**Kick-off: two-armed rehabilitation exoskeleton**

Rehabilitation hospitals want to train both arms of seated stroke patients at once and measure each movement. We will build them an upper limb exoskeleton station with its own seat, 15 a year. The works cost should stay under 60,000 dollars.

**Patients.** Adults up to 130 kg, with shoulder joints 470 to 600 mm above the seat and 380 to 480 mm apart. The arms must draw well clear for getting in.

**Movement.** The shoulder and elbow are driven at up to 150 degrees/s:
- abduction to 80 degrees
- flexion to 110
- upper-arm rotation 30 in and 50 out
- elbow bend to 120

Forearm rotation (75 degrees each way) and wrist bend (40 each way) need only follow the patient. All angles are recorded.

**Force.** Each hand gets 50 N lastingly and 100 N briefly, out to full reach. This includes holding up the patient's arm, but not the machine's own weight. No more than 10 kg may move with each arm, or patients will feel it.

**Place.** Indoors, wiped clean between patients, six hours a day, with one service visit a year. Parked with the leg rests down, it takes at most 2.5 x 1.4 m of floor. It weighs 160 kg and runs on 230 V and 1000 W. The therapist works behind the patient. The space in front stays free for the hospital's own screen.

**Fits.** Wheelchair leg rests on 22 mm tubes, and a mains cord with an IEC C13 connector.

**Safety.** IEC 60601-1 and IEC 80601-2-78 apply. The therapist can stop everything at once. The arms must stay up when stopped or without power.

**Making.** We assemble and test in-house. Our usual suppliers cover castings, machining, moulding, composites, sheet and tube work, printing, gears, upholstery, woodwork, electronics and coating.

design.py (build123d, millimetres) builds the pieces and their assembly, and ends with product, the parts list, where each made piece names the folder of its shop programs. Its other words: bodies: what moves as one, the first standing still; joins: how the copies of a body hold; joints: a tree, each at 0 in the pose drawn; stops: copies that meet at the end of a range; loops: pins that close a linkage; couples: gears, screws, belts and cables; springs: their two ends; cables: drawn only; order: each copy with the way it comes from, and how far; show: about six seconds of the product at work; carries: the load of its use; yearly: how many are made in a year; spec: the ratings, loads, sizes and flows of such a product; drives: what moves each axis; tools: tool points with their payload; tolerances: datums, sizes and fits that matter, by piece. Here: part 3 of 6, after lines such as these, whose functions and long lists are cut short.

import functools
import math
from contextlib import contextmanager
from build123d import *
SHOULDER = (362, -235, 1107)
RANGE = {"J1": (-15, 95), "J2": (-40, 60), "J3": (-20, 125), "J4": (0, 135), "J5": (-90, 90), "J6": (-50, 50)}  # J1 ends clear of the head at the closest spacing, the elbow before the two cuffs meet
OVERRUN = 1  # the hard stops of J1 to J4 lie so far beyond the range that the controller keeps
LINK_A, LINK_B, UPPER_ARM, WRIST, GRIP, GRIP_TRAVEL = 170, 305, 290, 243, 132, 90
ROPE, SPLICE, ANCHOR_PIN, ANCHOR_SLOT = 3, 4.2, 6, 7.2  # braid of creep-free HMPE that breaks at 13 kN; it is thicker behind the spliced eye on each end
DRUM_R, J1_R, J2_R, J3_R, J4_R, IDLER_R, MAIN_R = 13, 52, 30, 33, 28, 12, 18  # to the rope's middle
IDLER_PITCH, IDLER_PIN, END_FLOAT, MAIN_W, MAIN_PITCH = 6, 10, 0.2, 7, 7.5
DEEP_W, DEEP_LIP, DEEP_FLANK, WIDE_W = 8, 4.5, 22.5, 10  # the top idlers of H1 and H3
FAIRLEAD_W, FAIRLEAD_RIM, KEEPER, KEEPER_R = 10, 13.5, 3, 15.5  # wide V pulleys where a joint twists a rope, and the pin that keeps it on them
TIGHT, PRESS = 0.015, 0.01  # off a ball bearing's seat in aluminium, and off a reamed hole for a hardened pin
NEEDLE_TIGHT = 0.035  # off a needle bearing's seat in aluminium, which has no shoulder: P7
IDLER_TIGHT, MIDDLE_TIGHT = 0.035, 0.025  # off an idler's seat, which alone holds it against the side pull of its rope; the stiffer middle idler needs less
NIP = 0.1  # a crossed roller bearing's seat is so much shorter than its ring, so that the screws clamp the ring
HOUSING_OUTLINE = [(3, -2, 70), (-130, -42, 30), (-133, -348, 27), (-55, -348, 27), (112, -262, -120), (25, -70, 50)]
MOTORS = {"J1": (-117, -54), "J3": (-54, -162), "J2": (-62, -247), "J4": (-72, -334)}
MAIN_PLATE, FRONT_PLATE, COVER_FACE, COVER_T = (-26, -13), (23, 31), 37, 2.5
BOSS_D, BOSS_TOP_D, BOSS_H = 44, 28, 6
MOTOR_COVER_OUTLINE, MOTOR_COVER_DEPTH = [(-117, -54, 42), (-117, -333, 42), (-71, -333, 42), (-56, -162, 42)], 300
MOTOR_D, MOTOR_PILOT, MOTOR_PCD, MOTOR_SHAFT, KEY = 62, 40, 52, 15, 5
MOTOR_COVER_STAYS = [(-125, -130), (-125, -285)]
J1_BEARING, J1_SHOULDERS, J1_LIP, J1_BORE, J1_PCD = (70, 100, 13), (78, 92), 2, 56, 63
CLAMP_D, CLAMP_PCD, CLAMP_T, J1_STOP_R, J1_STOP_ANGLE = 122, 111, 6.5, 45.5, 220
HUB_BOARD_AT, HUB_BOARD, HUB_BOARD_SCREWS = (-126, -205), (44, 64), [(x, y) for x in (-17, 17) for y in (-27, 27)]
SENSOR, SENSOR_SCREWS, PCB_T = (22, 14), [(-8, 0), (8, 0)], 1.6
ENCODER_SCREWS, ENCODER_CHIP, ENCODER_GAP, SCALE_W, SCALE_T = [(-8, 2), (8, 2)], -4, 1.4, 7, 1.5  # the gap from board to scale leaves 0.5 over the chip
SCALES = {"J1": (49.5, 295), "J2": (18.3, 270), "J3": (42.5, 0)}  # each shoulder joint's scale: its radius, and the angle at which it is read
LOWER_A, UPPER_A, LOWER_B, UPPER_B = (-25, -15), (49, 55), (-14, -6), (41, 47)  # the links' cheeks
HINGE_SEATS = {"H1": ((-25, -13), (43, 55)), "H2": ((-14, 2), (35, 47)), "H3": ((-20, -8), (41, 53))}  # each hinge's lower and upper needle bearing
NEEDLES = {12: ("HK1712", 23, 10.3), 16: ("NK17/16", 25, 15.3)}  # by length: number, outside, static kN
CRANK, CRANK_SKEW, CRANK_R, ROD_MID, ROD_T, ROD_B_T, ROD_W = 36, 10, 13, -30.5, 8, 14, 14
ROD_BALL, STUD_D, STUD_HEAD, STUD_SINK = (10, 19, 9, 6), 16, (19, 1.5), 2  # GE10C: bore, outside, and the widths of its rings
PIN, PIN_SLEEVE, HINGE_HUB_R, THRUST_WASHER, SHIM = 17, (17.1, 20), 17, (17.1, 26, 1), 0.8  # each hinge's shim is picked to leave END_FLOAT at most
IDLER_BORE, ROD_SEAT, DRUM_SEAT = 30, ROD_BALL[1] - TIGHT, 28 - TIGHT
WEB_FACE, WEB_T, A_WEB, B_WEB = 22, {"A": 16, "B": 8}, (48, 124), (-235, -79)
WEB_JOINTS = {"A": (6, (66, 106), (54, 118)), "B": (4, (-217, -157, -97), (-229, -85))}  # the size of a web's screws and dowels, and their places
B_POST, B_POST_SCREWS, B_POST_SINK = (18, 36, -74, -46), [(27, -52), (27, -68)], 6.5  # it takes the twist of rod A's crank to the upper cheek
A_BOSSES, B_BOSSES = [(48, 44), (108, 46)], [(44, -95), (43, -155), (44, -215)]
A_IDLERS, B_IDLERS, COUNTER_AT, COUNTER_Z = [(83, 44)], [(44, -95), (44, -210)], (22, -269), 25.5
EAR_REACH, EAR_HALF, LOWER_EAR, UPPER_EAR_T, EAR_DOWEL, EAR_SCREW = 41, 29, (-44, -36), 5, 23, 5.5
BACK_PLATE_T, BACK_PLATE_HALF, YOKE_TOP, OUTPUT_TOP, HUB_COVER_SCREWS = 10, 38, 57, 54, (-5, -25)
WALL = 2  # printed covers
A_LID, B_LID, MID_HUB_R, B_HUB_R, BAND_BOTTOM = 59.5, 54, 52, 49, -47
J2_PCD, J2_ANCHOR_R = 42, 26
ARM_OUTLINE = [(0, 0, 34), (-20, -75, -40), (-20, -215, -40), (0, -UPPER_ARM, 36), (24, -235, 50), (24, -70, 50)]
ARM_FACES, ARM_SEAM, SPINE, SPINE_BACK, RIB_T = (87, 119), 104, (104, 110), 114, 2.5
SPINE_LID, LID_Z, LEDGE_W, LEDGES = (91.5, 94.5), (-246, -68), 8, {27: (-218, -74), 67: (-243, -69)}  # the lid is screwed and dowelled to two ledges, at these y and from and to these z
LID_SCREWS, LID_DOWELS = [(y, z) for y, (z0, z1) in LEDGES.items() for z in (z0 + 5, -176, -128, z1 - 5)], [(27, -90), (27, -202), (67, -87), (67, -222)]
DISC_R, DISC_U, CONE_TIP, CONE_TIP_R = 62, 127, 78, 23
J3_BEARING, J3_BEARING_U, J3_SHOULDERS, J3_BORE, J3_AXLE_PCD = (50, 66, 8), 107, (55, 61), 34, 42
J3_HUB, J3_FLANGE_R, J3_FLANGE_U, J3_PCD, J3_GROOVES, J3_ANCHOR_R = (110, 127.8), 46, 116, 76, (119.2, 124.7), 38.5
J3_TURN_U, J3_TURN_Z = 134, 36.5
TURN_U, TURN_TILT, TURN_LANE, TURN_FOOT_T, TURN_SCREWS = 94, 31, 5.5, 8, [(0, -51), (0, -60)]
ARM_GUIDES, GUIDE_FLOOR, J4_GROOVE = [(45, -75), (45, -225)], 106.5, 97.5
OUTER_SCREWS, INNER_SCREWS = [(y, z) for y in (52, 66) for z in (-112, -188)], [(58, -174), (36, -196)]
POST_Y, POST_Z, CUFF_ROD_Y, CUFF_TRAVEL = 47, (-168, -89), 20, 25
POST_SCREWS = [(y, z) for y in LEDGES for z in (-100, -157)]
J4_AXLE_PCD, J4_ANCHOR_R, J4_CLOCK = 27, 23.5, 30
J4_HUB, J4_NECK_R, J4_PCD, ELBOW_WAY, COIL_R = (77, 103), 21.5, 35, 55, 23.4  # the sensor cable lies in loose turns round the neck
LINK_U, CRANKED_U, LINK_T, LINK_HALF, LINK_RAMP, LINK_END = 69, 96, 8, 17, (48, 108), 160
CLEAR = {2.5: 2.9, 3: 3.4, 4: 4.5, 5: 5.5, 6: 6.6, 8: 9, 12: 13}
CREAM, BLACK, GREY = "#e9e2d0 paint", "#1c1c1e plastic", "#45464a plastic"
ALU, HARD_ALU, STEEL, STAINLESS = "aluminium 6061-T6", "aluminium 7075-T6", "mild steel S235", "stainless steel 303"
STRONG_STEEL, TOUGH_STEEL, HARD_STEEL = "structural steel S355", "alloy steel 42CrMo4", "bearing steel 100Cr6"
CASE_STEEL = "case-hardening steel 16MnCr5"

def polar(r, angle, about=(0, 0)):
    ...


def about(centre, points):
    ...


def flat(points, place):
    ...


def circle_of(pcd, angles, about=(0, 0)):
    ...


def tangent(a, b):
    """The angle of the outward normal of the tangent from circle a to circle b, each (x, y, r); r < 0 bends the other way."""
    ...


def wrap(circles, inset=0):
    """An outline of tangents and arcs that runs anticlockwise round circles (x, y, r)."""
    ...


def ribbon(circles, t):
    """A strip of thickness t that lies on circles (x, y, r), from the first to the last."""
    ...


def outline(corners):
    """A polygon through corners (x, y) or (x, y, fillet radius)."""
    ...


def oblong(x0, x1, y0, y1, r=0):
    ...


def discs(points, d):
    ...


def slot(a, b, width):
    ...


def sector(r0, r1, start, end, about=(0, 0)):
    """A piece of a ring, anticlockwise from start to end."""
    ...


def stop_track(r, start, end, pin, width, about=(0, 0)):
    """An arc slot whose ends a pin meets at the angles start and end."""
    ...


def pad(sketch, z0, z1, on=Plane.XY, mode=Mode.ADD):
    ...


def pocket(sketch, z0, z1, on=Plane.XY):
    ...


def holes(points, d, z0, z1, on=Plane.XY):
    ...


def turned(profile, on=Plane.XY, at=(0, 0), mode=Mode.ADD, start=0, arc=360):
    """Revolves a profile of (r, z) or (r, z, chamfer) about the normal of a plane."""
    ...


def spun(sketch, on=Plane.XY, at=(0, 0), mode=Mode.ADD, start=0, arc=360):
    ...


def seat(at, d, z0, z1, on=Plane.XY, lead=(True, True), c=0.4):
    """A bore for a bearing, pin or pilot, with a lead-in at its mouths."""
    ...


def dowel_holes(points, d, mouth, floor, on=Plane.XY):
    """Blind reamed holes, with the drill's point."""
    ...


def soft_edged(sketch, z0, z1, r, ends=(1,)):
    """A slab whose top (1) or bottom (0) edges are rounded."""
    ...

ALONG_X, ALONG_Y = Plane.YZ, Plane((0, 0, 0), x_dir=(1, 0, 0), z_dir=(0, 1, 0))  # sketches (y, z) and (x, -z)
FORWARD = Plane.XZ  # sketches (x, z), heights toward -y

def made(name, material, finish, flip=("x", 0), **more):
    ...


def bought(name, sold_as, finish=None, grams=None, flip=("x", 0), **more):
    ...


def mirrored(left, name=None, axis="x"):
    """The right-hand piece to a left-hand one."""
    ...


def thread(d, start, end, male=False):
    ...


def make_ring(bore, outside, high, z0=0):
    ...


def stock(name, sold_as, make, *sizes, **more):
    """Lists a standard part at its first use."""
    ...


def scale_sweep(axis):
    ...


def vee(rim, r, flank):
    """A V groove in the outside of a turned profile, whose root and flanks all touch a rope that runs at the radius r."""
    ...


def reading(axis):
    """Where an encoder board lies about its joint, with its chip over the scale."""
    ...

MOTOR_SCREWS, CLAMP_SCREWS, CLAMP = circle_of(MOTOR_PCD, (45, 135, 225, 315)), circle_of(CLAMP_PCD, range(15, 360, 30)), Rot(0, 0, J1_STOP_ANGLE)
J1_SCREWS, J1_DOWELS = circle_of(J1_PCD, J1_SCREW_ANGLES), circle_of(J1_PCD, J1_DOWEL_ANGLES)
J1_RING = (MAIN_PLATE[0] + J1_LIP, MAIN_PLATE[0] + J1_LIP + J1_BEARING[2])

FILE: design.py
YOKE_FACE = -(SHOULDER[1] + LINK_B - EAR_REACH)  # the yoke plate's front, as a height of the housing
J1_PULLEY, J1_GROOVE, J1_WEB, J1_ANCHOR_R = (-4, 7), 1.5, 0, 48.5
J1_HUB_TOP, J1_SCREW_SEAT, J1_STOP_TRACK, SCALE_LIP = J1_WEB - 7, J1_WEB - 8.7, J1_PULLEY[0] + 4.5, 0.5
SCALE_TO_BOARD = SCALE_T + ENCODER_GAP + PCB_T
J1_SENSOR_Z = J1_PULLEY[1] + SCALE_TO_BOARD


@made("J1 shaft", HARD_ALU, "aluminium")
def make_j1_shaft():
    r, shoulder, end = J1_BEARING[0] / 2, J1_SHOULDERS[0] / 2, J1_RING[1] - NIP
    with BuildPart() as p:
        turned([(J1_BORE / 2, YOKE_FACE, 0.6), (shoulder, YOKE_FACE, 0.4), (shoulder, J1_RING[0]), (r, J1_RING[0]), (r, end, 0.4), (J1_BORE / 2, end, 0.3)])
        holes(J1_SCREWS, CLEAR[4], YOKE_FACE, end)
        holes(J1_DOWELS, 4, YOKE_FACE, end)
    return p.part


def groove(rim, r, z, flare=1.1):
    """The groove in a joint's pulley, in the outside of a turned profile: it takes the spliced end of a rope that runs at the radius r."""
    root, half = r - SPLICE / 2, SPLICE / 2 + 0.1
    return [(rim, z - half - flare), (root, z - half), (root, z + half), (rim, z + half + flare)]


def rope_anchor(r, angle, z, z0, z1):
    """A slot across a pulley's groove, and the hole of the pin in it that takes both eyes of its rope. The two strands never overlap."""
    pocket(Rot(0, 0, angle) * oblong(r - ANCHOR_PIN / 2 - ROPE - 0.5, 2 * r, -2 * r, 2 * r), z - ANCHOR_SLOT / 2, z + ANCHOR_SLOT / 2)
    holes([polar(r, angle)], ANCHOR_PIN - PRESS, z0, z1)


def hard_stops(axis):
    return RANGE[axis][0] - OVERRUN, RANGE[axis][1] + OVERRUN


@made("J1 pulley", HARD_ALU, "aluminium", ("y", 0))
def make_j1_pulley():  # its scale lies against the lip
    (z0, z1), rim, r, hub, (low, high) = J1_PULLEY, J1_R + 2.5, J1_BORE / 2, J1_SHOULDERS[0] / 2, hard_stops("J1")
    lip = SCALES["J1"][0] - SCALE_W / 2 - 0.05
    with BuildPart() as p:
        turned([(r, J1_RING[1], 0.3), (hub, J1_RING[1], 0.3), (hub, z0), (rim, z0, 0.3), *groove(rim, J1_R, J1_GROOVE), (rim, z1, 0.3), (lip, z1), (lip, z1 + SCALE_LIP),
                (43.5, z1 + SCALE_LIP, 0.3), (43.5, 2), (41, 2), (41, J1_WEB), (36, J1_WEB), (36, J1_HUB_TOP), (r, J1_HUB_TOP, 0.3)])
        rope_anchor(J1_ANCHOR_R, 0, J1_GROOVE, z0, z1 + SCALE_LIP)
        pocket(stop_track(J1_STOP_R, J1_STOP_ANGLE - high, J1_STOP_ANGLE - low, 6.012, 6.6), z0, J1_STOP_TRACK)
        holes(J1_SCREWS, CLEAR[4], J1_RING[1], J1_SCREW_SEAT)
        holes(J1_SCREWS, 7.5, J1_SCREW_SEAT, J1_HUB_TOP)
        holes(J1_DOWELS, 4 - PRESS, J1_RING[1], J1_HUB_TOP)
    return p.part


GEARMOTOR = "brushless servo motor 60 mm with built-in EtherCAT drive and STO, 48 V 400 W, 0.77 Nm, geared 32:1, with encoder and power-off brake"
SHAFT_END, SHAFT_THREAD, KEYWAY, MOTOR_L = FRONT_PLATE[0] + 6.5, 12.5, MOTOR_SHAFT / 2 + 2.3, 266
DRUM_Z, DRUM_BARREL, DRUM_FLANGE, DRUM_CHANNEL, DRUM_LEAD, DRUM_ROOT_W = -20, (-12.5, 15.5), 4, 5, 4.5, 1.8
KEYHOLE_R, KEYHOLE_STEP, DRUM_LAND = 13.6, 45, (DRUM_BARREL[0] + DRUM_CHANNEL, DRUM_BARREL[1] - DRUM_CHANNEL)
DRUM_ROOT, CHANNEL_R = DRUM_R - ROPE / 2, 11.2


@bought("Arm motor", GEARMOTOR, "#303033 paint", 3500, threads=[thread(5, (*c, MAIN_PLATE[0]), (*c, MAIN_PLATE[0] - 14)) for c in MOTOR_SCREWS])
def make_arm_motor():
    z, r = MAIN_PLATE[0], MOTOR_D / 2
    with BuildPart() as p:
        turned([(0, z - MOTOR_L), (26, z - MOTOR_L, 2), (26, z - 215), (r - 1, z - 215, 1), (r - 1, z - 88), (r, z - 88), (r, z), (MOTOR_PILOT / 2, z), (MOTOR_PILOT / 2, z + 5, 0.5), (9.03, z + 5), (9.03, z - 25), (0, z - 25)])
        holes(MOTOR_SCREWS, 5, z - 14, z)
    return p.part


@bought("Arm motor shaft", GEARMOTOR, "steel", 120, ("y", 0), threads=[thread(5, (0, 0, SHAFT_END), (0, 0, SHAFT_END - SHAFT_THREAD))])
def make_arm_motor_shaft():
    r = MOTOR_SHAFT / 2
    with BuildPart() as p:
        turned([(0, MAIN_PLATE[0] - 24.95), (9, MAIN_PLATE[0] - 24.95), (9, DRUM_Z), (r, DRUM_Z), (r, SHAFT_END, 0.5), (0, SHAFT_END)])
        pad(oblong(0, r + 2, -KEY / 2, KEY / 2), -6, 18)  # key DIN 6885
        holes([(0, 0)], 5, SHAFT_END - SHAFT_THREAD, SHAFT_END)  # tapped centre DIN 332
    return p.part


def drum_blank():
    r, rim, (z0, z1), top = MOTOR_SHAFT / 2, DRUM_R + 2, DRUM_BARREL, FRONT_PLATE[0]
    with BuildPart() as p:
        turned([(r, DRUM_Z, 0.3), (10.6, DRUM_Z), (10.6, z0 - DRUM_FLANGE), (rim, z0 - DRUM_FLANGE), (rim, z0), (DRUM_R, z0), (DRUM_R, z1), (rim, z1), (rim, z1 + DRUM_FLANGE),
                (10.6, z1 + DRUM_FLANGE), (10.6, top - 0.5), (9.5, top - 0.5), (9.5, top), (r, top, 0.3)])
    return p.part


@made("Drum", HARD_ALU, "aluminium", ("y", 0))
def make_drum():
    """Both strands lie in one right-handed groove, and one winds on where the other winds off. Each runs out into a channel, and its eye hangs on
    one of the flange's eight horns: the next horn takes up 10 mm of rope."""
    root, (z0, z1), (low, high), flank = DRUM_ROOT, DRUM_BARREL, DRUM_LAND, math.tan(math.radians(30))
    section = [(r, s * (DRUM_ROOT_W / 2 + (r - root) * flank)) for r, s in ((root, -1), (DRUM_R + 0.3, -1), (DRUM_R + 0.3, 1), (root, 1))]
    with BuildPart() as one_turn:
        sweep(Plane.XZ * outline(section).face(), path=Edge.make_helix(DRUM_LEAD, DRUM_LEAD, DRUM_R), is_frenet=True)
    with BuildPart() as land:
        add(make_ring(2 * root - 2, 2 * DRUM_R, high - low, low))
        for k in range(math.floor(low / DRUM_LEAD) - 1, math.ceil(high / DRUM_LEAD) + 1):
            add(Pos(0, 0, k * DRUM_LEAD) * one_turn.part, mode=Mode.SUBTRACT)
    with BuildPart() as p:
        add(drum_blank())
        add(make_ring(2 * CHANNEL_R, 4 * DRUM_R, z1 - z0, z0), mode=Mode.SUBTRACT)
        add(land.part)
        pocket(oblong(0, KEYWAY, -KEY / 2, KEY / 2), DRUM_Z, FRONT_PLATE[0])
        for foot, first in ((z0 - DRUM_FLANGE, 0), (z1, KEYHOLE_STEP / 2)):
            holes(circle_of(2 * KEYHOLE_R, [first + a for a in range(0, 360, KEYHOLE_STEP)]), ROPE + 0.5, foot, foot + DRUM_FLANGE)
    return p.part


make_right_drum = mirrored("Drum", "Right drum", "y")
DRAFT = 3


def housing_shell(inset):
    rim, top = MAIN_PLATE[1] + 0.4, COVER_FACE - inset
    with BuildPart() as p:
        extrude(Plane.XY.offset(rim) * wrap(HOUSING_OUTLINE, inset), top - rim, dir=(0, 0, 1), taper=DRAFT)
        fillet(p.faces().sort_by(Axis.Z)[-1].edges(), 9 - inset)
        for at in ((0, 0), *MOTORS.values()):
            spun(outline([(0, top - 1), (BOSS_D / 2 - 0.4 * inset, top - 1), (BOSS_D / 2 - 0.4 * inset, top), (BOSS_TOP_D / 2 - 0.4 * inset, top + BOSS_H, 8 - inset), (0, top + BOSS_H)]), at=at)
    return p.part


@made("Left front cover", "ABS", CREAM)
def make_left_front_cover():
    with BuildPart() as p:
        add(housing_shell(0))
        add(housing_shell(COVER_T), mode=Mode.SUBTRACT)
    return p.part


make_right_front_cover = mirrored("Left front cover")
POST_D, POST_L = 12, COVER_FACE - COVER_T - MAIN_PLATE[1]


@made("Cover post", "ABS", "#e9e2d0 plastic")
def make_cover_post():
    with BuildPart() as p:
        pad(discs([(0, 0)], POST_D), 0, POST_L)
        holes([(0, 0)], 4, 0, 16)
    return p.part


ARM_SOCKET_AT, MOTOR_COVER_FLOOR = (-102, -225), MOTOR_COVER_OUTLINE[1][2] - MOTOR_COVER_OUTLINE[1][1]


@made("Left motor cover", "PA12", CREAM)
def make_left_motor_cover():
    face, wall = MAIN_PLATE[0], COVER_T
    with BuildPart() as p:
        add(soft_edged(wrap(MOTOR_COVER_OUTLINE), -MOTOR_COVER_DEPTH, face, 16, (0,)))
        add(soft_edged(wrap([(-130, -43, 29.5), (-110, -60, 20), (-102, -22, 20)]), -52, face, 5, (0,)))
        add(soft_edged(wrap(MOTOR_COVER_OUTLINE, wall), wall - MOTOR_COVER_DEPTH, face, 16 - wall, (0,)), mode=Mode.SUBTRACT)
        holes(MOTOR_COVER_STAYS, CLEAR[5], -MOTOR_COVER_DEPTH, wall - MOTOR_COVER_DEPTH)
        holes([ARM_SOCKET_AT], 25, MOTOR_COVER_FLOOR - 10, MOTOR_COVER_FLOOR, FORWARD)
        pocket(Sketch([slot((-110, z), (-65, z), 4) for z in (*range(-125, -85, 10), *range(-310, -270, 10))]), -MOTOR_COVER_DEPTH, wall - MOTOR_COVER_DEPTH)  # vents
    return p.part


make_right_motor_cover = mirrored("Left motor cover")
STAY_L = 295
stock("Cover stay", f"ROD M5x{STAY_L}", make_ring, 0, 5, STAY_L, -STAY_L)


@made("Hub board", "FR4", "green plastic")
def make_hub_board():
    with BuildPart() as p:
        pad(oblong(-HUB_BOARD[0] / 2, HUB_BOARD[0] / 2, -HUB_BOARD[1] / 2, HUB_BOARD[1] / 2), 0, PCB_T)
        holes(HUB_BOARD_SCREWS, 3.2, 0, PCB_T)
    return p.part


@made("Sensor board", "FR4", "green plastic")
def make_sensor_board():
    with BuildPart() as p:
        pad(oblong(-SENSOR[0] / 2, SENSOR[0] / 2, -SENSOR[1] / 2, SENSOR[1] / 2), 0, PCB_T)
        holes(SENSOR_SCREWS, 2.7, 0, PCB_T)
    return p.part


@made("Encoder board", "FR4", "green plastic")
def make_encoder_board():
    with BuildPart() as p:
        pad(oblong(-SENSOR[0] / 2, SENSOR[0] / 2, -SENSOR[1] / 2, SENSOR[1] / 2), 0, PCB_T)
        holes(ENCODER_SCREWS, 2.7, 0, PCB_T)
    return p.part


# ---------------------------------------------------------------- Shoulder linkage
# Hinges H1, H2 and H3 and the shoulder centre are the corners of a parallelogram. Rod A keeps link B parallel
# to J1, and rod B keeps the output parallel to link A. Ears have their pin at the origin and
# their plate toward -x.

A_CRANK, B_CRANK = polar(CRANK, -CRANK_SKEW), polar(CRANK, 90 + CRANK_SKEW)
PLATE_MID = BACK_PLATE_T / 2 - EAR_REACH
EAR_SCREWS, EAR_DOWELS = ([(PLATE_MID, s * y) for s in (-1, 1)] for y in (EAR_SCREW, EAR_DOWEL))
J2_SENSOR, J2_SCALE_ANGLE = Rot(0, 0, -90) * reading("J2"), SCALES["J2"][1] - sum(RANGE["J2"]) / 2
J2_SCALE_Z, J2_SENSOR_Z = LOWER_A[0] + SCALE_LIP - SCALE_T, LOWER_A[0] + SCALE_LIP - SCALE_TO_BOARD
J2_SCREWS, J2_DOWELS, J2_ANCHOR, J2_PILOT = circle_of(J2_PCD, (30, 150, 270)), circle_of(J2_PCD, (210, 330)), (0, J2_ANCHOR_R), 30
CHEEKS, WEB_SPANS, WEB_COVER_SCREW = {"A": (LOWER_A, UPPER_A), "B": (LOWER_B, UPPER_B)}, {"A": A_WEB, "B": B_WEB}, {"A": 0, "B": 45}
WEB_SINKS = {"A": (3.5, 1.5), "B": (0, 0)}  # the heads of a web's screws lie so deep in the lower and the upper cheek
along_web = lambda link, places: [(c, WEB_FACE + WEB_T[link] / 2)[::1 if link == "A" else -1] for c in places]


def ear_outline(crank=()):
    x0, x1 = 3 - EAR_REACH, BACK_PLATE_T - EAR_REACH - 3
    hub = [(*crank, CRANK_R), (0, 0, 19)] if crank else [(0, 0, 19)]
    return wrap([(x0, 3 - EAR_HALF, 3), (x1, 3 - EAR_HALF, 3), (x1 + 10, -25.5, -6.5), *hub, (x1 + 10, 25.5, -6.5), (x1, EAR_HALF - 3, 3), (x0, EAR_HALF - 3, 3)])


@made("Upper ear", HARD_ALU, "aluminium", ("y", 0))
def make_upper_ear():
    with BuildPart() as p:
        pad(ear_outline(), 0, UPPER_EAR_T)
        seat((0, 0), PIN, 0, UPPER_EAR_T)
        holes(EAR_SCREWS, CLEAR[4], 0, UPPER_EAR_T)
        holes(EAR_DOWELS, 6 - PRESS, 0, UPPER_EAR_T)
    return p.part


@made("Lower ear", HARD_ALU, "aluminium", ("z", sum(LOWER_EAR) / 2))
def make_lower_ear():
    with BuildPart() as p:
        pad(ear_outline(A_CRANK), *LOWER_EAR)
        seat((0, 0), PIN, *LOWER_EAR)
        holes(EAR_SCREWS, CLEAR[4], *LOWER_EAR)
        holes(EAR_DOWELS, 6 - PRESS, *LOWER_EAR)
        seat(A_CRANK, STUD_D, *LOWER_EAR)
        holes(flat(ENCODER_SCREWS, J2_SENSOR), 2.5, *LOWER_EAR)
    return p.part


def back_plate(top, dowel_depth):
    """Sketched in (y, z), heights along x."""
    z0 = LOWER_EAR[1]
    with BuildPart() as p:
        pad(oblong(-BACK_PLATE_HALF, BACK_PLATE_HALF, z0, top, 2), 0, BACK_PLATE_T)
        for a, b, c in ((z0, z0 + 12, z0 + 9), (top, top - 12, top - dowel_depth)):
            holes([(s * EAR_SCREW, -BACK_PLATE_T / 2) for s in (-1, 1)], 4, min(a, b), max(a, b), ALONG_Y)
            dowel_holes([(s * EAR_DOWEL, -BACK_PLATE_T / 2) for s in (-1, 1)], 6 - PRESS, a, c, ALONG_Y)
    return p.part


def hub_cover_holes():
    for s in (-1, 1):
        holes([(z, BACK_PLATE_T / 2) for z in HUB_COVER_SCREWS], 3, *sorted((s * BACK_PLATE_HALF, s * (BACK_PLATE_HALF - 8))), ALONG_X)


@made("Yoke plate", HARD_ALU, "aluminium")
def make_yoke_plate():
    with BuildPart() as p:
        add(back_plate(YOKE_TOP, 9))
        pocket(wrap([(-20.5, -10, 7), (20.5, -10, 7), (20.5, 6, 7), (16, 15.5, 7), (11, 18, 7), (-11, 18, 7), (-16, 15.5, 7), (-20.5, 6, 7)]), 0, BACK_PLATE_T)  # the ropes' way
        pocket(oblong(-16, 16, 34, 43, 4.2), 0, BACK_PLATE_T)
        holes(J1_SCREWS, 4, 0, BACK_PLATE_T)
        holes(J1_DOWELS, 4 - PRESS, 0, BACK_PLATE_T)
        hub_cover_holes()
    return p.part


J3_AXLE_SCREWS, AXLE_RECESS = circle_of(J3_AXLE_PCD, range(0, 360, 60)), 2
DISC_SCREWS, DISC_DOWELS, J3_TURNS = ([(s * y, z) for s in (-1, 1)] for y, z in ((32, 25), (31, 44.5), (EAR_DOWEL, J3_TURN_Z)))


@made("Output plate", HARD_ALU, "aluminium")
def make_output_plate():
    half = (IDLER_PITCH + END_FLOAT) / 2
    with BuildPart() as p:
        add(back_plate(OUTPUT_TOP, 28))
        seat((0, 0), J3_BEARING[0], 0, AXLE_RECESS, lead=(True, False))
        holes([(0, 0)], J3_BORE, 0, BACK_PLATE_T)
        for y, z in J3_TURNS:  # open to the edge, so that a rope can be laid in
            pocket(oblong(math.copysign(EAR_DOWEL - IDLER_R - 2.5, y), 2 * y, z - half, z + half, 2.2), 0, BACK_PLATE_T)
        holes(J3_AXLE_SCREWS + DISC_SCREWS, 3, 0, BACK_PLATE_T)
        holes(DISC_DOWELS, 4, 0, BACK_PLATE_T)
        hub_cover_holes()
    return p.part


def hinge_seat(at, span):
    """The bore in the hub of a cheek, for a needle bearing of its whole length."""
    seat(at, NEEDLES[span[1] - span[0]][1] - NEEDLE_TIGHT, *span)


def web_holes(link, upper):
    (d, screws, dowels), (z0, z1), sink = WEB_JOINTS[link], CHEEKS[link][upper], WEB_SINKS[link][upper]
    holes(along_web(link, screws), CLEAR[d], z0, z1)
    holes(along_web(link, dowels), d - PRESS, z0, z1)
    if sink:
        holes(along_web(link, screws), 11, *((z1 - sink, z1) if upper else (z0, z0 + sink)))


def stud_seat(at, z0, z1):
    holes([at], STUD_HEAD[0] + 0.6, z1 - STUD_SINK, z1)
    holes([at], STUD_D, z0, z1)


A_INSIDE = [(58, -3, -25), (88, -3, -25), (131, 4, 12)]


@made("Cheek A", HARD_ALU, "aluminium")
def make_cheek_a():  # the stud of link B's crank meets the ends of its notch: the stops of J2
    (z0, z1), h2, (inward, outward) = LOWER_A, (LINK_A, 0), (90 + CRANK_SKEW - end for end in hard_stops("J2"))
    crank, horn = about(h2, [A_CRANK, polar(CRANK, outward - 22)])
    half, scale_r = scale_sweep("J2") / 2, SCALES["J2"][0]
    with BuildPart() as p:
        pad(wrap([(0, 0, 29), *A_INSIDE, (*h2, 24), (*crank, CRANK_R), (*horn, 9), (*A_IDLERS[0], 12)]), z0, z1)
        pad(discs([(0, 0)], J2_PILOT - 0.04), z1, HINGE_SEATS["H1"][0][1])
        pocket(stop_track(CRANK, outward, inward, STUD_D + 0.03, STUD_D + 0.6, h2), z0, z1)
        pocket(sector(CRANK, 2 * CRANK, outward - 6, 120, h2), z0, z1)
        pocket(stop_track(CRANK, outward, inward, 18, 18), z0, z0 + 2.5)  # the clip on the yoke's stud passes here
        pocket(stop_track(scale_r, J2_SCALE_ANGLE - half, J2_SCALE_ANGLE + half, SCALE_W + 0.2, SCALE_W + 0.2), z0, z0 + SCALE_LIP)
        hinge_seat((0, 0), HINGE_SEATS["H1"][0])
        seat(h2, PIN, z0, z1)
        stud_seat(crank, z0, z1)
        holes(A_IDLERS, IDLER_PIN - PRESS, z0, z1)
        holes(J2_SCREWS + J2_DOWELS, 4, z0, z1)
        holes([J2_ANCHOR], ANCHOR_PIN + 0.2, z0, z1)
        web_holes("A", False)
    return p.part


@made("Upper cheek A", HARD_ALU, "aluminium")
def make_upper_cheek_a():  # the pin of the J2 rope is drawn out past its hub
    h2 = (LINK_A, 0)
    with BuildPart() as p:
        pad(wrap([(0, 0, HINGE_HUB_R), *A_INSIDE, (*h2, 21), (*A_IDLERS[0], 12)]), *UPPER_A)
        pad(discs([(0, 0)], 2 * HINGE_HUB_R), *HINGE_SEATS["H1"][1])
        hinge_seat((0, 0), HINGE_SEATS["H1"][1])
        seat(h2, PIN, *UPPER_A)
        holes(A_IDLERS, IDLER_PIN - PRESS, *UPPER_A)
        web_holes("A", True)
    return p.part


B_BOW, H3_AT = [(-430.5, -145, -450), (-334, -145, 400)], (0, -LINK_B)  # the inside and the outside of link B's cover


def cheek_b_outline(*crank):
    """It fills the bow of its cover."""
    inside, outside = ((x, y, r - WALL - 0.7) for x, y, r in B_BOW)
    blend = lambda bow, r, angle, off=0.3: (*polar(abs(bow[2] - r) + off, angle, bow), r)
    return wrap([(0, 0, 21), blend(inside, -20, 13, 2.8), inside, (1.3, -279.5, -5), (*H3_AT, 19), blend(outside, 14, -16), outside, blend(outside, 14, 15.5), *crank])


def cheek_b_holes(upper):
    z0, z1 = CHEEKS["B"][upper]
    pocket(slot((46, -120), (46, -185), 14), z0, z1)
    holes([*B_IDLERS, COUNTER_AT], IDLER_PIN - PRESS, z0, z1)
    web_holes("B", upper)


B_CRANK_TOP = HINGE_SEATS["H2"][0][1]


@made("Cheek B", HARD_ALU, "aluminium")
def make_cheek_b():  # it is twice as thick from the crank to the post
    (z0, z1), shape, hub = LOWER_B, cheek_b_outline((*B_CRANK, CRANK_R)), HINGE_SEATS["H3"][0]
    with BuildPart() as p:
        pad(shape, z0, B_CRANK_TOP)
        pocket(outline([(B_POST[1], 60), (B_POST[1], B_POST[2] - 2, 4), (-40, B_POST[2] - 2), (-40, -340), (80, -340), (80, 60)]), z1, B_CRANK_TOP)
        pad(discs([H3_AT], 2 * HINGE_HUB_R), *hub)
        holes([H3_AT], 2 * MAIN_R + 9, hub[1], z1)  # for the lowest idler
        hinge_seat((0, 0), HINGE_SEATS["H2"][0])
        hinge_seat(H3_AT, hub)
        stud_seat(B_CRANK, z0, B_CRANK_TOP)
        holes(B_POST_SCREWS, CLEAR[6], z0, B_CRANK_TOP)
        holes(B_POST_SCREWS, 11, z0, z0 + B_POST_SINK)
        cheek_b_holes(False)
    return p.part


@made("Upper cheek B", HARD_ALU, "aluminium")
def make_upper_cheek_b():
    with BuildPart() as p:
        pad(cheek_b_outline(), *UPPER_B)
        for at, hinge in (((0, 0), "H2"), (H3_AT, "H3")):
            pad(discs([at], 2 * HINGE_HUB_R), *HINGE_SEATS[hinge][1])
            hinge_seat(at, HINGE_SEATS[hinge][1])
        holes(B_POST_SCREWS, CLEAR[6], *UPPER_B)
        for y, _ in web_cover_screws("B"):  # the cover's bosses pass here
            pocket(oblong(0, WEB_FACE + 0.4, y - 9, y + 9, 4.2), *UPPER_B)
        cheek_b_holes(True)
    return p.part


make_right_cheek_a = mirrored("Cheek A", "Right cheek A")
make_right_cheek_b = mirrored("Cheek B", "Right cheek B")
make_right_upper_cheek_a = mirrored("Upper cheek A", "Right upper cheek A")
make_right_upper_cheek_b = mirrored("Upper cheek B", "Right upper cheek B")


@made("Link post", HARD_ALU, "aluminium", ("x", B_POST_SCREWS[0][0]))
def make_link_post():
    with BuildPart() as p:
        pad(oblong(*B_POST, 3), B_CRANK_TOP, UPPER_B[0])
        for z0 in (B_CRANK_TOP, UPPER_B[0] - 15):
            holes(B_POST_SCREWS, 6, z0, z0 + 15)
    return p.part


def web_room(link):
    """The middle of a link's web, along the link and in height, and half of its length and height."""
    (a, b), ((_, low), (high, _)) = WEB_SPANS[link], CHEEKS[link]
    return (a + b) / 2, (low + high) / 2, (b - a) / 2, (high - low) / 2


def web_cover_screws(link):
    mid, z, _, high = web_room(link)
    return [(mid + s * WEB_COVER_SCREW[link], z + s * (high - 14.5)) for s in (-1, 1)]


def web(link):
    """Sketched along the link and upward, about its middle."""
    (mid, z, half, high), (d, screws, dowels), t = web_room(link), WEB_JOINTS[link], WEB_T[link] / 2
    with BuildPart() as p:
        pad(oblong(-half, half, -high, high, 1), -t, t)
        holes(about((-mid, -z), web_cover_screws(link)), 3, -t, t)
        for s in (-1, 1):
            holes([(c - mid, 0) for c in screws], d, *sorted((s * high, s * (high - 14))), ALONG_Y)
            dowel_holes([(c - mid, 0) for c in dowels], d - PRESS, s * high, s * (high - d - 3), ALONG_Y)
    return p.part


@made("Web A", HARD_ALU, "aluminium")
def make_web_a():  # it is thick, since the arm's weight twists link A
    back = -WEB_T["A"] / 2
    with BuildPart() as p:
        add(web("A"))
        pocket(oblong(-15, 15, -14.5, 14.5, 4.2), back, 0)  # for the rope pulleys
        pocket(oblong(-7, 7, -40, 40), back, back + 1)  # and their sleeves
    return p.part


@made("Web B", HARD_ALU, "aluminium", ("z", 0))
def make_web_b():
    with BuildPart() as p:
        add(web("B"))
        holes([(s * 22, 0) for s in (-1, 1)], 20, -WEB_T["B"], WEB_T["B"])
    return p.part


ROD_COVER_SCREWS, ROD_B_NECK = {LINK_A: [(62, 0), (106, 0)], LINK_B: [(95, 0), (220, 0)]}, 50
ROD_UNDERSIDE = {LINK_A: ROD_MID - ROD_T / 2, LINK_B: ROD_MID - ROD_B_T / 2}


def link_rod(length):
    """Its bearings lie in its mid-plane, so that its load doesn't bend it."""
    (_, outside, _, width), z0, z1, low = ROD_BALL, ROD_MID - ROD_T / 2, ROD_MID + ROD_T / 2, ROD_UNDERSIDE[length]
    with BuildPart() as p:
        neck = [(22, -ROD_W / 2 - 10, -10), (length - 22, -ROD_W / 2 - 10, -10)]
        pad(wrap([(0, 0, CRANK_R), *neck, (length, 0, CRANK_R), *((x, -y, r) for x, y, r in neck[::-1])]), z0, z1)
        if low < z0:
            pad(oblong(ROD_B_NECK, length - ROD_B_NECK, -ROD_W / 2, ROD_W / 2), low, 2 * ROD_MID - low)
        for at in ((0, 0), (length, 0)):
            seat(at, ROD_SEAT, z0, ROD_MID + width / 2, lead=(True, False))
            holes([at], outside - 1.6, z0, z1)
        holes(ROD_COVER_SCREWS[length], 3, low, 2 * ROD_MID - low)
    return p.part


@made("Rod A", HARD_ALU, "aluminium", ("y", 0))
def make_rod_a():
    return link_rod(LINK_A)


@made("Rod B", HARD_ALU, "aluminium", ("y", 0))
def make_rod_b():  # square where it would buckle
    return link_rod(LINK_B)


STUD_FOOT = ROD_BALL[2] / 2 + 1


def crank_stud(shank):
    """It is pressed into a crank, and a rod's bearing sits on its end, about the origin."""
    (bore, _, width, _), (head, high), tight, top = ROD_BALL, STUD_HEAD, STUD_D / 2 + 0.015, STUD_FOOT + shank
    r, end = bore / 2 - 0.01, -width / 2
    with BuildPart() as p:
        turned([(0, end - 2.6), (r, end - 2.6, 0.5), (r, end - 1.1), (4, end - 1.1), (4, end), (r, end), (r, -end), (6.5, -end), (6.5, STUD_FOOT), (tight, STUD_FOOT, 0.5), (tight, top), (head / 2, top), (head / 2, top + high, 0.3), (0, top + high)])
    return p.part

@made("Crank stud", TOUGH_STEEL, "blackened steel")
def make_crank_stud():
    return crank_stud(LOWER_EAR[1] - LOWER_EAR[0])


@made("Long crank stud", TOUGH_STEEL, "blackened steel")
def make_long_crank_stud():
    return crank_stud(B_CRANK_TOP - STUD_SINK - ROD_MID - STUD_FOOT)


PIN_SPANS = {"H1": (LOWER_EAR[0], YOKE_TOP + UPPER_EAR_T), "H2": (LOWER_A[0], UPPER_A[1]), "H3": (LOWER_EAR[0], OUTPUT_TOP + UPPER_EAR_T)}
GROUND_PIN, GRINDING_STOCK, PIN_TAIL = PIN - 0.01, 0.3, 2.8


def hinge_pin(z0, z1, d=GROUND_PIN, clip=(16.2, 1.1), tail=PIN_TAIL, pressed=0, stock=0):
    """It slides into its bearings; clip is its groove's diameter and width, pressed the length of a tight neck under its head, and stock what is left for grinding."""
    r, tight, head, root, wide = (d + stock) / 2, d / 2 + 0.03, round(d / 2) + 2, clip[0] / 2, clip[1]
    neck = [(r, z1 - pressed - 0.5), (tight, z1 - pressed), (tight, z1)] if pressed else [(r, z1)]
    with BuildPart() as p:
        turned([(0, z0 - tail), (r, z0 - tail, 0.6 + stock / 2), (r, z0 - wide), (root, z0 - wide), (root, z0), (r, z0), *neck, (head, z1), (head, z1 + 1.5, 0.3), (0, z1 + 1.5)])
    return p.part


def main_pin(hinge, stock=0):
    """The needles run on it, so it is case-hardened and ground. Its clip has END_FLOAT to spare."""
    z0, z1 = PIN_SPANS[hinge]
    return hinge_pin(z0 - END_FLOAT, z1, stock=stock)


@made("H1 pin", CASE_STEEL, "steel")
def make_h1_pin():
    return main_pin("H1")


@made("H2 pin", CASE_STEEL, "steel")
def make_h2_pin():
    return main_pin("H2")


@made("H3 pin", CASE_STEEL, "steel")
def make_h3_pin():
    return main_pin("H3")


def idler(r, windows=0, width=MAIN_W, lip=2, flank=35, tight=IDLER_TIGHT):
    bore, rim, half = (IDLER_BORE - tight) / 2, r + lip, width / 2
    with BuildPart() as p:
        turned([(bore, -half, 0.3), (rim, -half), *vee(rim, r, flank), (rim, half), (bore, half, 0.3)])
        if windows:
            holes(circle_of(49.5, range(0, 360, 60)), windows, -half, half)
    return p.part


@made("Main idler", HARD_ALU, "aluminium")
def make_main_idler():
    return idler(MAIN_R)


@made("Middle idler", HARD_ALU, "aluminium")
def make_middle_idler():  # twice the size, so that the ropes keep their length as the linkage swings
    return idler(2 * MAIN_R, 14, tight=MIDDLE_TIGHT)


@made("Deep idler", HARD_ALU, "aluminium")
def make_deep_idler():  # with the arm down and turned out, its rope hardly wraps it and pulls it sideways
    return idler(MAIN_R, width=DEEP_W, lip=DEEP_LIP, flank=DEEP_FLANK)


@made("Wide idler", HARD_ALU, "aluminium")
def make_wide_idler():  # the strand that lifts the arm turns right round it, so it runs on two rows of balls
    return idler(MAIN_R, width=WIDE_W)


J2_PULLEY, J2_GROOVE, J2_SCREW_SEAT = (LOWER_A[1], -5), -9.75, -10


@made("J2 pulley", HARD_ALU, "aluminium")
def make_j2_pulley():
    (z0, z1), r, rim = J2_PULLEY, J2_PILOT / 2, J2_R + 2.5
    with BuildPart() as p:
        turned([(r, z0, 0.3), (rim, z0, 0.3), *groove(rim, J2_R, J2_GROOVE), (rim, z1, 0.3), (r, z1, 0.3)])
        rope_anchor(J2_ANCHOR_R, 90, J2_GROOVE, z0, z1)
        holes(J2_SCREWS, CLEAR[4], z0, z1)
        holes(J2_SCREWS, 8, J2_SCREW_SEAT, z1)
        holes(J2_DOWELS, 4, z0, z1)
    return p.part


def cap(at, z, r, high):
    """A low round boss on a cover."""
    spun(outline([(0, z - 0.5), (r, z - 0.5), (r, z), (0.65 * r, z + high, high), (0, z + high)]), at=at)


SEAM_W, SEAM_DEPTH, LID_SEAM, B_SEAM_Z, B_RIB = 1, 0.5, 5, 12, (-2, 1)


def seam(circles, z):
    """The line round a cover where a lid or a half meets it; the cover is printed in one"""
    pocket(wrap(circles, -1) - wrap(circles, SEAM_DEPTH), z, z + SEAM_W)


A_BAND = [(0, 0, 34), (58, -3, -22), (88, -3, -22), (LINK_A, 0, MID_HUB_R - 0.5), (80, -60, 124)]
B_BAND = [(30, -25, 22), B_BOW[0], (20, -290, 18), B_BOW[1]]


@made("Left link A cover", "PA12", CREAM)
def make_left_link_a_cover():
    h2, low, screws = (LINK_A, 0), LOWER_A[0], web_cover_screws("A")
    with BuildPart() as p:
        add(soft_edged(wrap(A_BAND), low, A_LID, 4))
        seam(A_BAND, A_LID - LID_SEAM)
        spun(outline([(0, BAND_BOTTOM), (MID_HUB_R, BAND_BOTTOM), (MID_HUB_R, A_LID + 2.5, 3), (0, A_LID + 2.5)]), at=h2)
        pocket(Pos(*h2) * (discs([(0, 0)], 2 * (MID_HUB_R - 4)) - discs([(0, 0)], 2 * (MID_HUB_R - 4 - SEAM_W))), A_LID + 2.5 - SEAM_DEPTH, A_LID + 2.5)
        add(soft_edged(wrap(A_BAND, WALL), low, A_LID - WALL, 2), mode=Mode.SUBTRACT)
        holes([h2], 2 * (MID_HUB_R - WALL), BAND_BOTTOM, A_LID)
        pocket(sector(40, 70, -148, 28, h2), low, B_LID + 1.5)  # link B swings here
        holes([(0, 0)], 78, low, A_LID)
        holes([(0, 0)], 90, low, low + 2.5)  # for the yoke's stud
        pocket(sector(40, 70, 100, 386, h2), BAND_BOTTOM, low)  # and the rods here
        cap(h2, A_LID + 2.5, 16, 4)
        for at in A_BOSSES:
            cap(at, A_LID, 11, 1.5)
        pad(discs(screws, 9), -WEB_FACE, -19.5, FORWARD)
        holes(screws, CLEAR[3], -WEB_FACE, -10, FORWARD)
        holes(screws, 6.5, 2.5 - WEB_FACE, -10, FORWARD)
    return p.part


BARREL_R, BARREL_END, CUP_TOP = 29.5, -78, 8
NOTCH_END, NOTCH_Z = -46, (28.5, 35)  # the front strand of J3 swings into this notch as J2 turns outward


def h3_barrel(low, high):
    """The round end of link B's cover, about H3."""
    lead_off = [(0, 0, BARREL_R - WALL), (41, 28, 0)]
    with BuildPart() as p:
        pad(sector(BARREL_R - WALL, BARREL_R, BARREL_END, 10), low, CUP_TOP + 1)
        pad(sector(BARREL_R - WALL, BARREL_R, BARREL_END, tangent(*lead_off)), CUP_TOP + 1, high)
        pad(ribbon(lead_off, WALL), CUP_TOP + 1, high)
        pad(outline([(26, -11), (42, 27), (49.5, 48), (38.5, 29), (25, -4)]), CUP_TOP + 1, high)  # thicker where it stands off the band
        pocket(sector(BARREL_R - WALL - 1, BARREL_R + 1, BARREL_END - 1, NOTCH_END), *NOTCH_Z)
    return p.part


@made("Left link B cover", "PA12", CREAM)
def make_left_link_b_cover():
    low, high, screws = LOWER_B[0], UPPER_B[1], web_cover_screws("B")
    with BuildPart() as p:
        add(soft_edged(wrap(B_BAND), low, B_LID, 4))
        for z in (B_SEAM_Z, B_LID - LID_SEAM):
            seam(B_BAND, z)
        pad(wrap(B_BAND, -1.5) & oblong(0, 30, -235, -60), *B_RIB)
        pad(discs([(0, 0)], 2 * B_HUB_R), low, high)
        add(soft_edged(wrap(B_BAND, WALL), low, B_LID - WALL, 2), mode=Mode.SUBTRACT)
        holes([(0, 0)], 2 * (B_HUB_R - WALL), low, B_LID)
        holes([(0, 0)], 2 * MID_HUB_R + 4, high, B_LID)
        pocket(sector(40, 60, 52, 190), low, high)  # the ropes come in here
        holes([(0, z) for z in (-8, 28)], 6, B_HUB_R - 0.8, B_HUB_R, Plane((0, 0, 0), x_dir=(*polar(1, 320), 0), z_dir=(*polar(1, 230), 0)))  # two sunk screw heads
        pocket(oblong(-50, 80, -LINK_B - 20, 27 - LINK_B), low, B_LID)
        with Locations((0, -LINK_B)):
            add(h3_barrel(low, high))
        for at in B_BOSSES:
            cap(at, B_LID, 11, 1.5)
        pad(discs(screws, 9), 17, WEB_FACE, ALONG_X)
        holes(screws, CLEAR[3], 10, WEB_FACE, ALONG_X)
        holes(screws, 6.5, 10, WEB_FACE - 3, ALONG_X)
    return p.part


def rod_cover(circles, top, length):
    """The lower band of a link, along its rod."""
    screws, rod = ROD_COVER_SCREWS[length], ROD_UNDERSIDE[length]
    with BuildPart() as p:
        add(soft_edged(wrap(circles), BAND_BOTTOM, top, 5, (0,)))
        add(soft_edged(wrap(circles, WALL), BAND_BOTTOM + WALL, top, 3, (0,)), mode=Mode.SUBTRACT)
        pocket(oblong(0, LINK_B, -ROD_W / 2 - 0.3, ROD_W / 2 + 0.3), rod, top)
        pad(discs(screws, 10), BAND_BOTTOM + 1, rod)
        holes(screws, CLEAR[3], BAND_BOTTOM, rod)
        holes(screws, 6.5, BAND_BOTTOM, rod - 3)
    return p.part


@made("Left rod A cover", "PA12", CREAM)
def make_left_rod_a_cover():
    return rod_cover([(50, 4, 14), (116, 4, 14), (83, -75, 99)], ROD_MID + ROD_T / 2, LINK_A)


@made("Left rod B cover", "PA12", CREAM)
def make_left_rod_b_cover():
    return rod_cover([(62, 3, 13), (252, 2, 12), (150, -366, 391)], -17, LINK_B)


def hub_cover(top, r, lid_r, end, upper_end):
    """Over a back plate's ears and crank: a lid, a wall on the free side that flares up to it, and a wider cup below."""
    floor, step, lid, side = BAND_BOTTOM - 0.5, CUP_TOP, top + UPPER_EAR_T + 2.5, -BACK_PLATE_HALF - WALL
    x0 = 0.5 - EAR_REACH
    upper = [(x0 + 3, side + 3, 3), (0, 0, r), (x0 + 3, 0, 3)]
    lower = [(x0 + 3, side + 3, 3), (14, side + 22, 22), (30, 0, 20), (x0 + 3, 0, 3)]
    with BuildPart() as p:
        pad(wrap(upper), step, lid)
        add(soft_edged(wrap(lower), floor - WALL, step, 2.5, (0, 1)))
        turned([(0, lid - 16), (r - 1, lid - 16), (lid_r, lid - 2), (lid_r, lid), (0, lid)])
        pocket(wrap(upper, WALL), step - WALL, lid)
        pocket(wrap(lower, WALL), floor, step - WALL)
        turned([(0, lid - 14), (r - 3, lid - 14), (lid_r - 2.5, lid - 1), (lid_r - 2.5, lid), (0, lid)], mode=Mode.SUBTRACT)
        pocket(oblong(-60, BACK_PLATE_T + 0.5 - EAR_REACH, -BACK_PLATE_HALF, 60), floor, lid)
        pad(outline([(x0, -70), polar(90, end), (0, 0), (x0, 0)]), floor - WALL, lid, mode=Mode.INTERSECT)
        if upper_end < end:
            pocket(sector(10, 70, upper_end, end + 5), step, lid)
        pad(discs([(0, 0)], 44), floor - WALL, floor)
        spun(outline([(0, lid), (lid_r, lid), (lid_r, lid + WALL, 1.5), (0, lid + WALL)]))
        pad(oblong(x0, -15, -25, 25, 3), lid, lid + WALL)
        pocket(oblong(-60, x0, -60, 60), floor - WALL, lid + WALL)
        cap((0, 0), lid + WALL, 16, 4)
        holes([(PLATE_MID, z) for z in HUB_COVER_SCREWS], CLEAR[3], BACK_PLATE_HALF - 1, BACK_PLATE_HALF + 5, FORWARD)
    return p.part


@made("Left output cover", "PA12", CREAM)
def make_left_output_cover():
    with BuildPart() as p:
        add(hub_cover(OUTPUT_TOP, 34, 44, -35, BARREL_END))
        pocket(oblong(-28, -6, CUP_TOP + 1, CUP_TOP + 4, 1), 25, 45, FORWARD)
    return p.part


@made("Left yoke cover", "PA12", CREAM)
def make_left_yoke_cover():
    with BuildPart() as p:
        add(hub_cover(YOKE_TOP, 36, 38, -64, -64))
        mirror(about=Plane.XZ, mode=Mode.REPLACE)
    return p.part


make_right_link_a_cover = mirrored("Left link A cover")
make_right_link_b_cover = mirrored("Left link B cover")
make_right_rod_a_cover = mirrored("Left rod A cover")
make_right_rod_b_cover = mirrored("Left rod B cover")
make_right_output_cover = mirrored("Left output cover")
make_right_yoke_cover = mirrored("Left yoke cover")


# ---------------------------------------------------------------- Upper arm

OUTPUT_U = (LINK_A - EAR_REACH, LINK_A - EAR_REACH + BACK_PLATE_T)
ELBOW, TURN, CLOCK = (0, -UPPER_ARM), Rot(0, 0, TURN_TILT), Rot(0, 0, J4_CLOCK)
J3_SCREWS, J3_DOWEL, J3_ANCHOR = circle_of(J3_PCD, range(0, 360, 60)), (0, J3_PCD / 2), (0, -J3_ANCHOR_R)
J4_SCREWS, J4_DOWELS, J4_AXLE_SCREWS = circle_of(J4_PCD, (60, 120, 240, 300)), circle_of(J4_PCD, (90, 270)), circle_of(J4_AXLE_PCD, (45, 135, 225, 315))
J3_RING, J3_SCREW_SEAT, J3_SEAT = (J3_BEARING_U, J3_BEARING_U + J3_BEARING[2]), J3_HUB[0] + 3, J3_BEARING[1] - TIGHT
J3_SENSOR, J3_SENSOR_U, J3_LEAD_HOLE = reading("J3"), J3_FLANGE_U + SCALE_TO_BOARD, (52, -20)
ROPE_U = [GUIDE_FLOOR - IDLER_PITCH * k for k in (1.5, 0.5)]
J4_CLIP, J4_AXLE_END, J4_AXLE_TIGHT, J4_FLANGE_D, MAGNET_CUP = J4_HUB[0] - THRUST_WASHER[2] - END_FLOAT, LINK_U + 3, PIN + 0.03, 36, (12, 6)


@made("J3 axle", HARD_ALU, "aluminium")
def make_j3_axle():  # its head clamps the bearing's inner ring and a sleeve to the output plate, and is dished for the fairleads
    r, bore, head, face, end = J3_BEARING[0] / 2 - 0.005, J3_BORE / 2, J3_SHOULDERS[0] / 2, J3_RING[0] - 2, OUTPUT_U[0] + AXLE_RECESS - NIP
    with BuildPart() as p:
        turned([(bore, face + 4), (bore + 7.3, face), (head, face, 0.3), (head, J3_RING[0]), (r, J3_RING[0]), (r, end, 0.4), (bore, end, 0.3)])
        holes(J3_AXLE_SCREWS, CLEAR[3], face, end)
        holes(J3_AXLE_SCREWS, 6, face, J3_SCREW_SEAT)
    return p.part


@made("J3 hub", HARD_ALU, "aluminium")
def make_j3_hub():  # the bearing's outer ring centres the spine on it, and is clamped between them; the scale lies against the lip
    u0, u1, r, rim, land, bore = J3_HUB[0] + NIP, J3_HUB[1], J3_SEAT / 2, J3_R + 2, J3_SHOULDERS[1] / 2, J3_SHOULDERS[0] / 2 + 0.8
    lip, top = SCALES["J3"][0] - SCALE_W / 2 - 0.05, J3_FLANGE_U + SCALE_LIP
    with BuildPart() as p:
        turned([(r, u0, 0.3), (J3_FLANGE_R, u0, 0.3), (J3_FLANGE_R, J3_FLANGE_U), (lip, J3_FLANGE_U), (lip, top), (rim, top), *(c for u in J3_GROOVES for c in groove(rim, J3_R, u, 0.15)), (rim, u1),
                (bore, u1, 0.3), (bore, J3_RING[1] + 0.5), (land, J3_RING[1] + 0.5), (land, J3_RING[1]), (r, J3_RING[1])])
        holes(J3_SCREWS, 3, u0, top)
        holes([J3_DOWEL], 4, u0, top)
        holes([J3_ANCHOR], ANCHOR_PIN - PRESS, u0, top)
    return p.part


@made("Left shoulder disc", HARD_ALU, CREAM)
def make_left_shoulder_disc():
    (low, high), span = (270 + TURN_TILT - end for end in hard_stops("J3")), (DISC_U, OUTPUT_U[0])
    with BuildPart() as p:
        pad(discs([(0, 0)], 2 * DISC_R), *span)
        holes([(0, 0)], 2 * J3_R + 5, *span)
        pocket(stop_track(J3_ANCHOR_R, high, low, ANCHOR_PIN + 0.012, 7), *span)  # the rope's pin meets its ends: the stops of J3
        pocket(oblong(-38, 38, J3_TURN_Z - 5.5, J3_TURN_Z + 4, 3), *span)
        holes(DISC_SCREWS, CLEAR[3], *span)
        holes(DISC_DOWELS, 4, *span)
        holes([J3_LEAD_HOLE], 5, *span)
        holes(flat(ENCODER_SCREWS, J3_SENSOR), 2.5, *span)
    return p.part


@made("Left spine", HARD_ALU, "aluminium")
def make_left_spine():  # a channel that its lid closes to a box, since J2 twists it
    straight, folded = (270 + J4_CLOCK - end for end in hard_stops("J4"))
    head, rib_u, (inner, outer) = J3_FLANGE_R - 3.5, SPINE_LID[1], LEDGES
    with BuildPart() as p:
        with BuildSketch() as plate:
            add(wrap(ARM_OUTLINE, 3))
            Circle(head)
            fillet([v for v in plate.vertices() if abs(math.hypot(v.X, v.Y) - head) < 0.01 and v.Y < -1], 6.5)
        with BuildSketch() as channel:
            add(wrap(ARM_OUTLINE, 3 + RIB_T))
            for y, span in LEDGES.items():
                add(oblong(y - LEDGE_W / 2, y + LEDGE_W / 2, *span), mode=Mode.SUBTRACT)
                fillet([v for v in channel.vertices() if min(abs(v.Y - z) for z in span) < 0.01 and abs(v.X - y) < LEDGE_W / 2 - 0.1], 3.2)
        pad(plate.sketch, rib_u, SPINE_BACK)
        pocket(channel.sketch, rib_u, SPINE[0])
        pocket(discs([(0, 0)], 2 * head + 14) + discs([ELBOW], 80), rib_u, SPINE[0])
        pocket(slot((POST_Y, ARM_GUIDES[0][1] - 1), (POST_Y, ARM_GUIDES[1][1] - 9), outer - inner - LEDGE_W), SPINE[0], GUIDE_FLOOR)
        pocket(slot((POST_Y, ARM_GUIDES[0][1] - 28), (POST_Y, ARM_GUIDES[1][1] + 28), 26), GUIDE_FLOOR, SPINE[1])
        holes([(0, 0)], 2 * J3_FLANGE_R + 4, SPINE[1], SPINE_BACK)
        holes([(0, 0)], J3_SHOULDERS[1], *SPINE)
        seat((0, 0), J3_BEARING[1], J3_RING[0], SPINE[1], lead=(False, True))
        holes([ELBOW], J4_FLANGE_D + 1, SPINE[1], SPINE_BACK)
        seat(ELBOW, PIN, *SPINE)
        pocket(stop_track(J4_ANCHOR_R, folded, straight, ANCHOR_PIN + 0.012, 6.6, ELBOW), SPINE[0], SPINE_BACK)  # the rope's pin meets its ends: the stops of J4
        holes(flat(J3_SCREWS, TURN), CLEAR[3], *SPINE)
        holes(flat([J3_ANCHOR], TURN), ANCHOR_PIN - PRESS, *SPINE)
        holes(ARM_GUIDES, 8, GUIDE_FLOOR, SPINE_BACK)
        holes(about(ELBOW, J4_AXLE_SCREWS) + flat([*TURN_SCREWS, J3_DOWEL], TURN), 4, SPINE[0], SPINE_BACK)
        holes(POST_SCREWS, CLEAR[4], rib_u, SPINE_BACK)
        holes(LID_SCREWS, 4, rib_u, rib_u + 10)
        dowel_holes(LID_DOWELS, 4, rib_u, rib_u + 8)
        holes(OUTER_SCREWS, 3, SPINE_BACK - 7.5, SPINE_BACK)
    return p.part


make_right_spine = mirrored("Left spine")


@made("Spine lid", HARD_ALU, "aluminium", ("z", sum(SPINE_LID) / 2))
def make_spine_lid():
    (y, z), lower = ARM_GUIDES
    with BuildPart() as p:
        pad(wrap(ARM_OUTLINE, 3) & oblong(0, 2 * POST_Y, *LID_Z), *SPINE_LID)
        pocket(slot((y, z), (y, 0), 15) + discs([lower], 15), *SPINE_LID)  # for the heads of the guide pulleys' screws
        holes(LID_SCREWS + POST_SCREWS, CLEAR[4], *SPINE_LID)
        holes(LID_DOWELS, 4, *SPINE_LID)
        holes(INNER_SCREWS, 3, *SPINE_LID)
    return p.part


TURN_SLOT, TURN_KEEPER = TURN_LANE + (FAIRLEAD_W + END_FLOAT) / 2, polar(KEEPER_R, -25, (-IDLER_R, TURN_U))
TURN_HALF = TURN_SLOT + 4


@made("Turn fork", HARD_ALU, "aluminium")
def make_turn_fork():  # its lanes lie so far apart that the strands clear each other as J3 twists them
    low, x = TURN_U - 9.5, TURN_HALF - 3
    with BuildPart() as p:
        pad(wrap([(*TURN_SCREWS[1], 6), (x, -32, 3), (x, 2.5, 3), (-x, 2.5, 3), (-x, -32, 3)]), low, SPINE[0])
        pocket(oblong(-TURN_SLOT, TURN_SLOT, -IDLER_R - FAIRLEAD_RIM - 3, 20, 3.2), low, SPINE[0])
        pocket(oblong(-20, 20, -70, -IDLER_R - 8), low, TURN_U - 4)
        pocket(oblong(-20, 20, -70, -36) + oblong(-TURN_SLOT, TURN_SLOT, -70, 0), low, SPINE[0] - TURN_FOOT_T)
        holes([(-IDLER_R, TURN_U)], IDLER_PIN - PRESS, -TURN_HALF, TURN_HALF, ALONG_X)
        holes([TURN_KEEPER], KEEPER, -TURN_HALF, TURN_HALF, ALONG_X)
        holes(TURN_SCREWS, CLEAR[4], SPINE[0] - TURN_FOOT_T, SPINE[0])
        holes([J3_ANCHOR], ANCHOR_PIN - PRESS, SPINE[0] - TURN_FOOT_T, SPINE[0])  # the pin of the J3 rope is its dowel
    return p.part


def j4_axle(stock=0):
    r, tight, end, face, (cup, deep) = (GROUND_PIN + stock) / 2, (J4_AXLE_TIGHT + stock) / 2, J4_AXLE_END, SPINE[1], MAGNET_CUP
    with BuildPart() as p:
        turned([(cup / 2, end), (r, end, 0.5 + stock / 2), (r, J4_CLIP - 1.1), (8.1, J4_CLIP - 1.1), (8.1, J4_CLIP), (r, J4_CLIP), (r, SPINE[0]), (tight, SPINE[0] + 0.5), (tight, face),
                (J4_FLANGE_D / 2, face), (J4_FLANGE_D / 2, SPINE_BACK, 0.4), (0, SPINE_BACK), (0, end + deep), (cup / 2, end + deep)])
        holes(J4_AXLE_SCREWS, CLEAR[4], face, SPINE_BACK)
    return p.part


@made("J4 axle", CASE_STEEL, "steel")
def make_j4_axle():  # case-hardened and ground for the needles
    return j4_axle()


stock("Sensor magnet", "diametral magnet 6x2.5 in an aluminium cup {}x{}".format(*MAGNET_CUP), make_ring, 0, MAGNET_CUP[0] - 0.06, MAGNET_CUP[1], finish="aluminium", grams=2)
J4_HUB_DOWELS, J4_HUB_SCREWS = circle_of(J4_PCD, (60, 120, 240, 300)), circle_of(J4_PCD, range(30, 360, 60))
J4_SEAT = NEEDLES[12][1] - NEEDLE_TIGHT
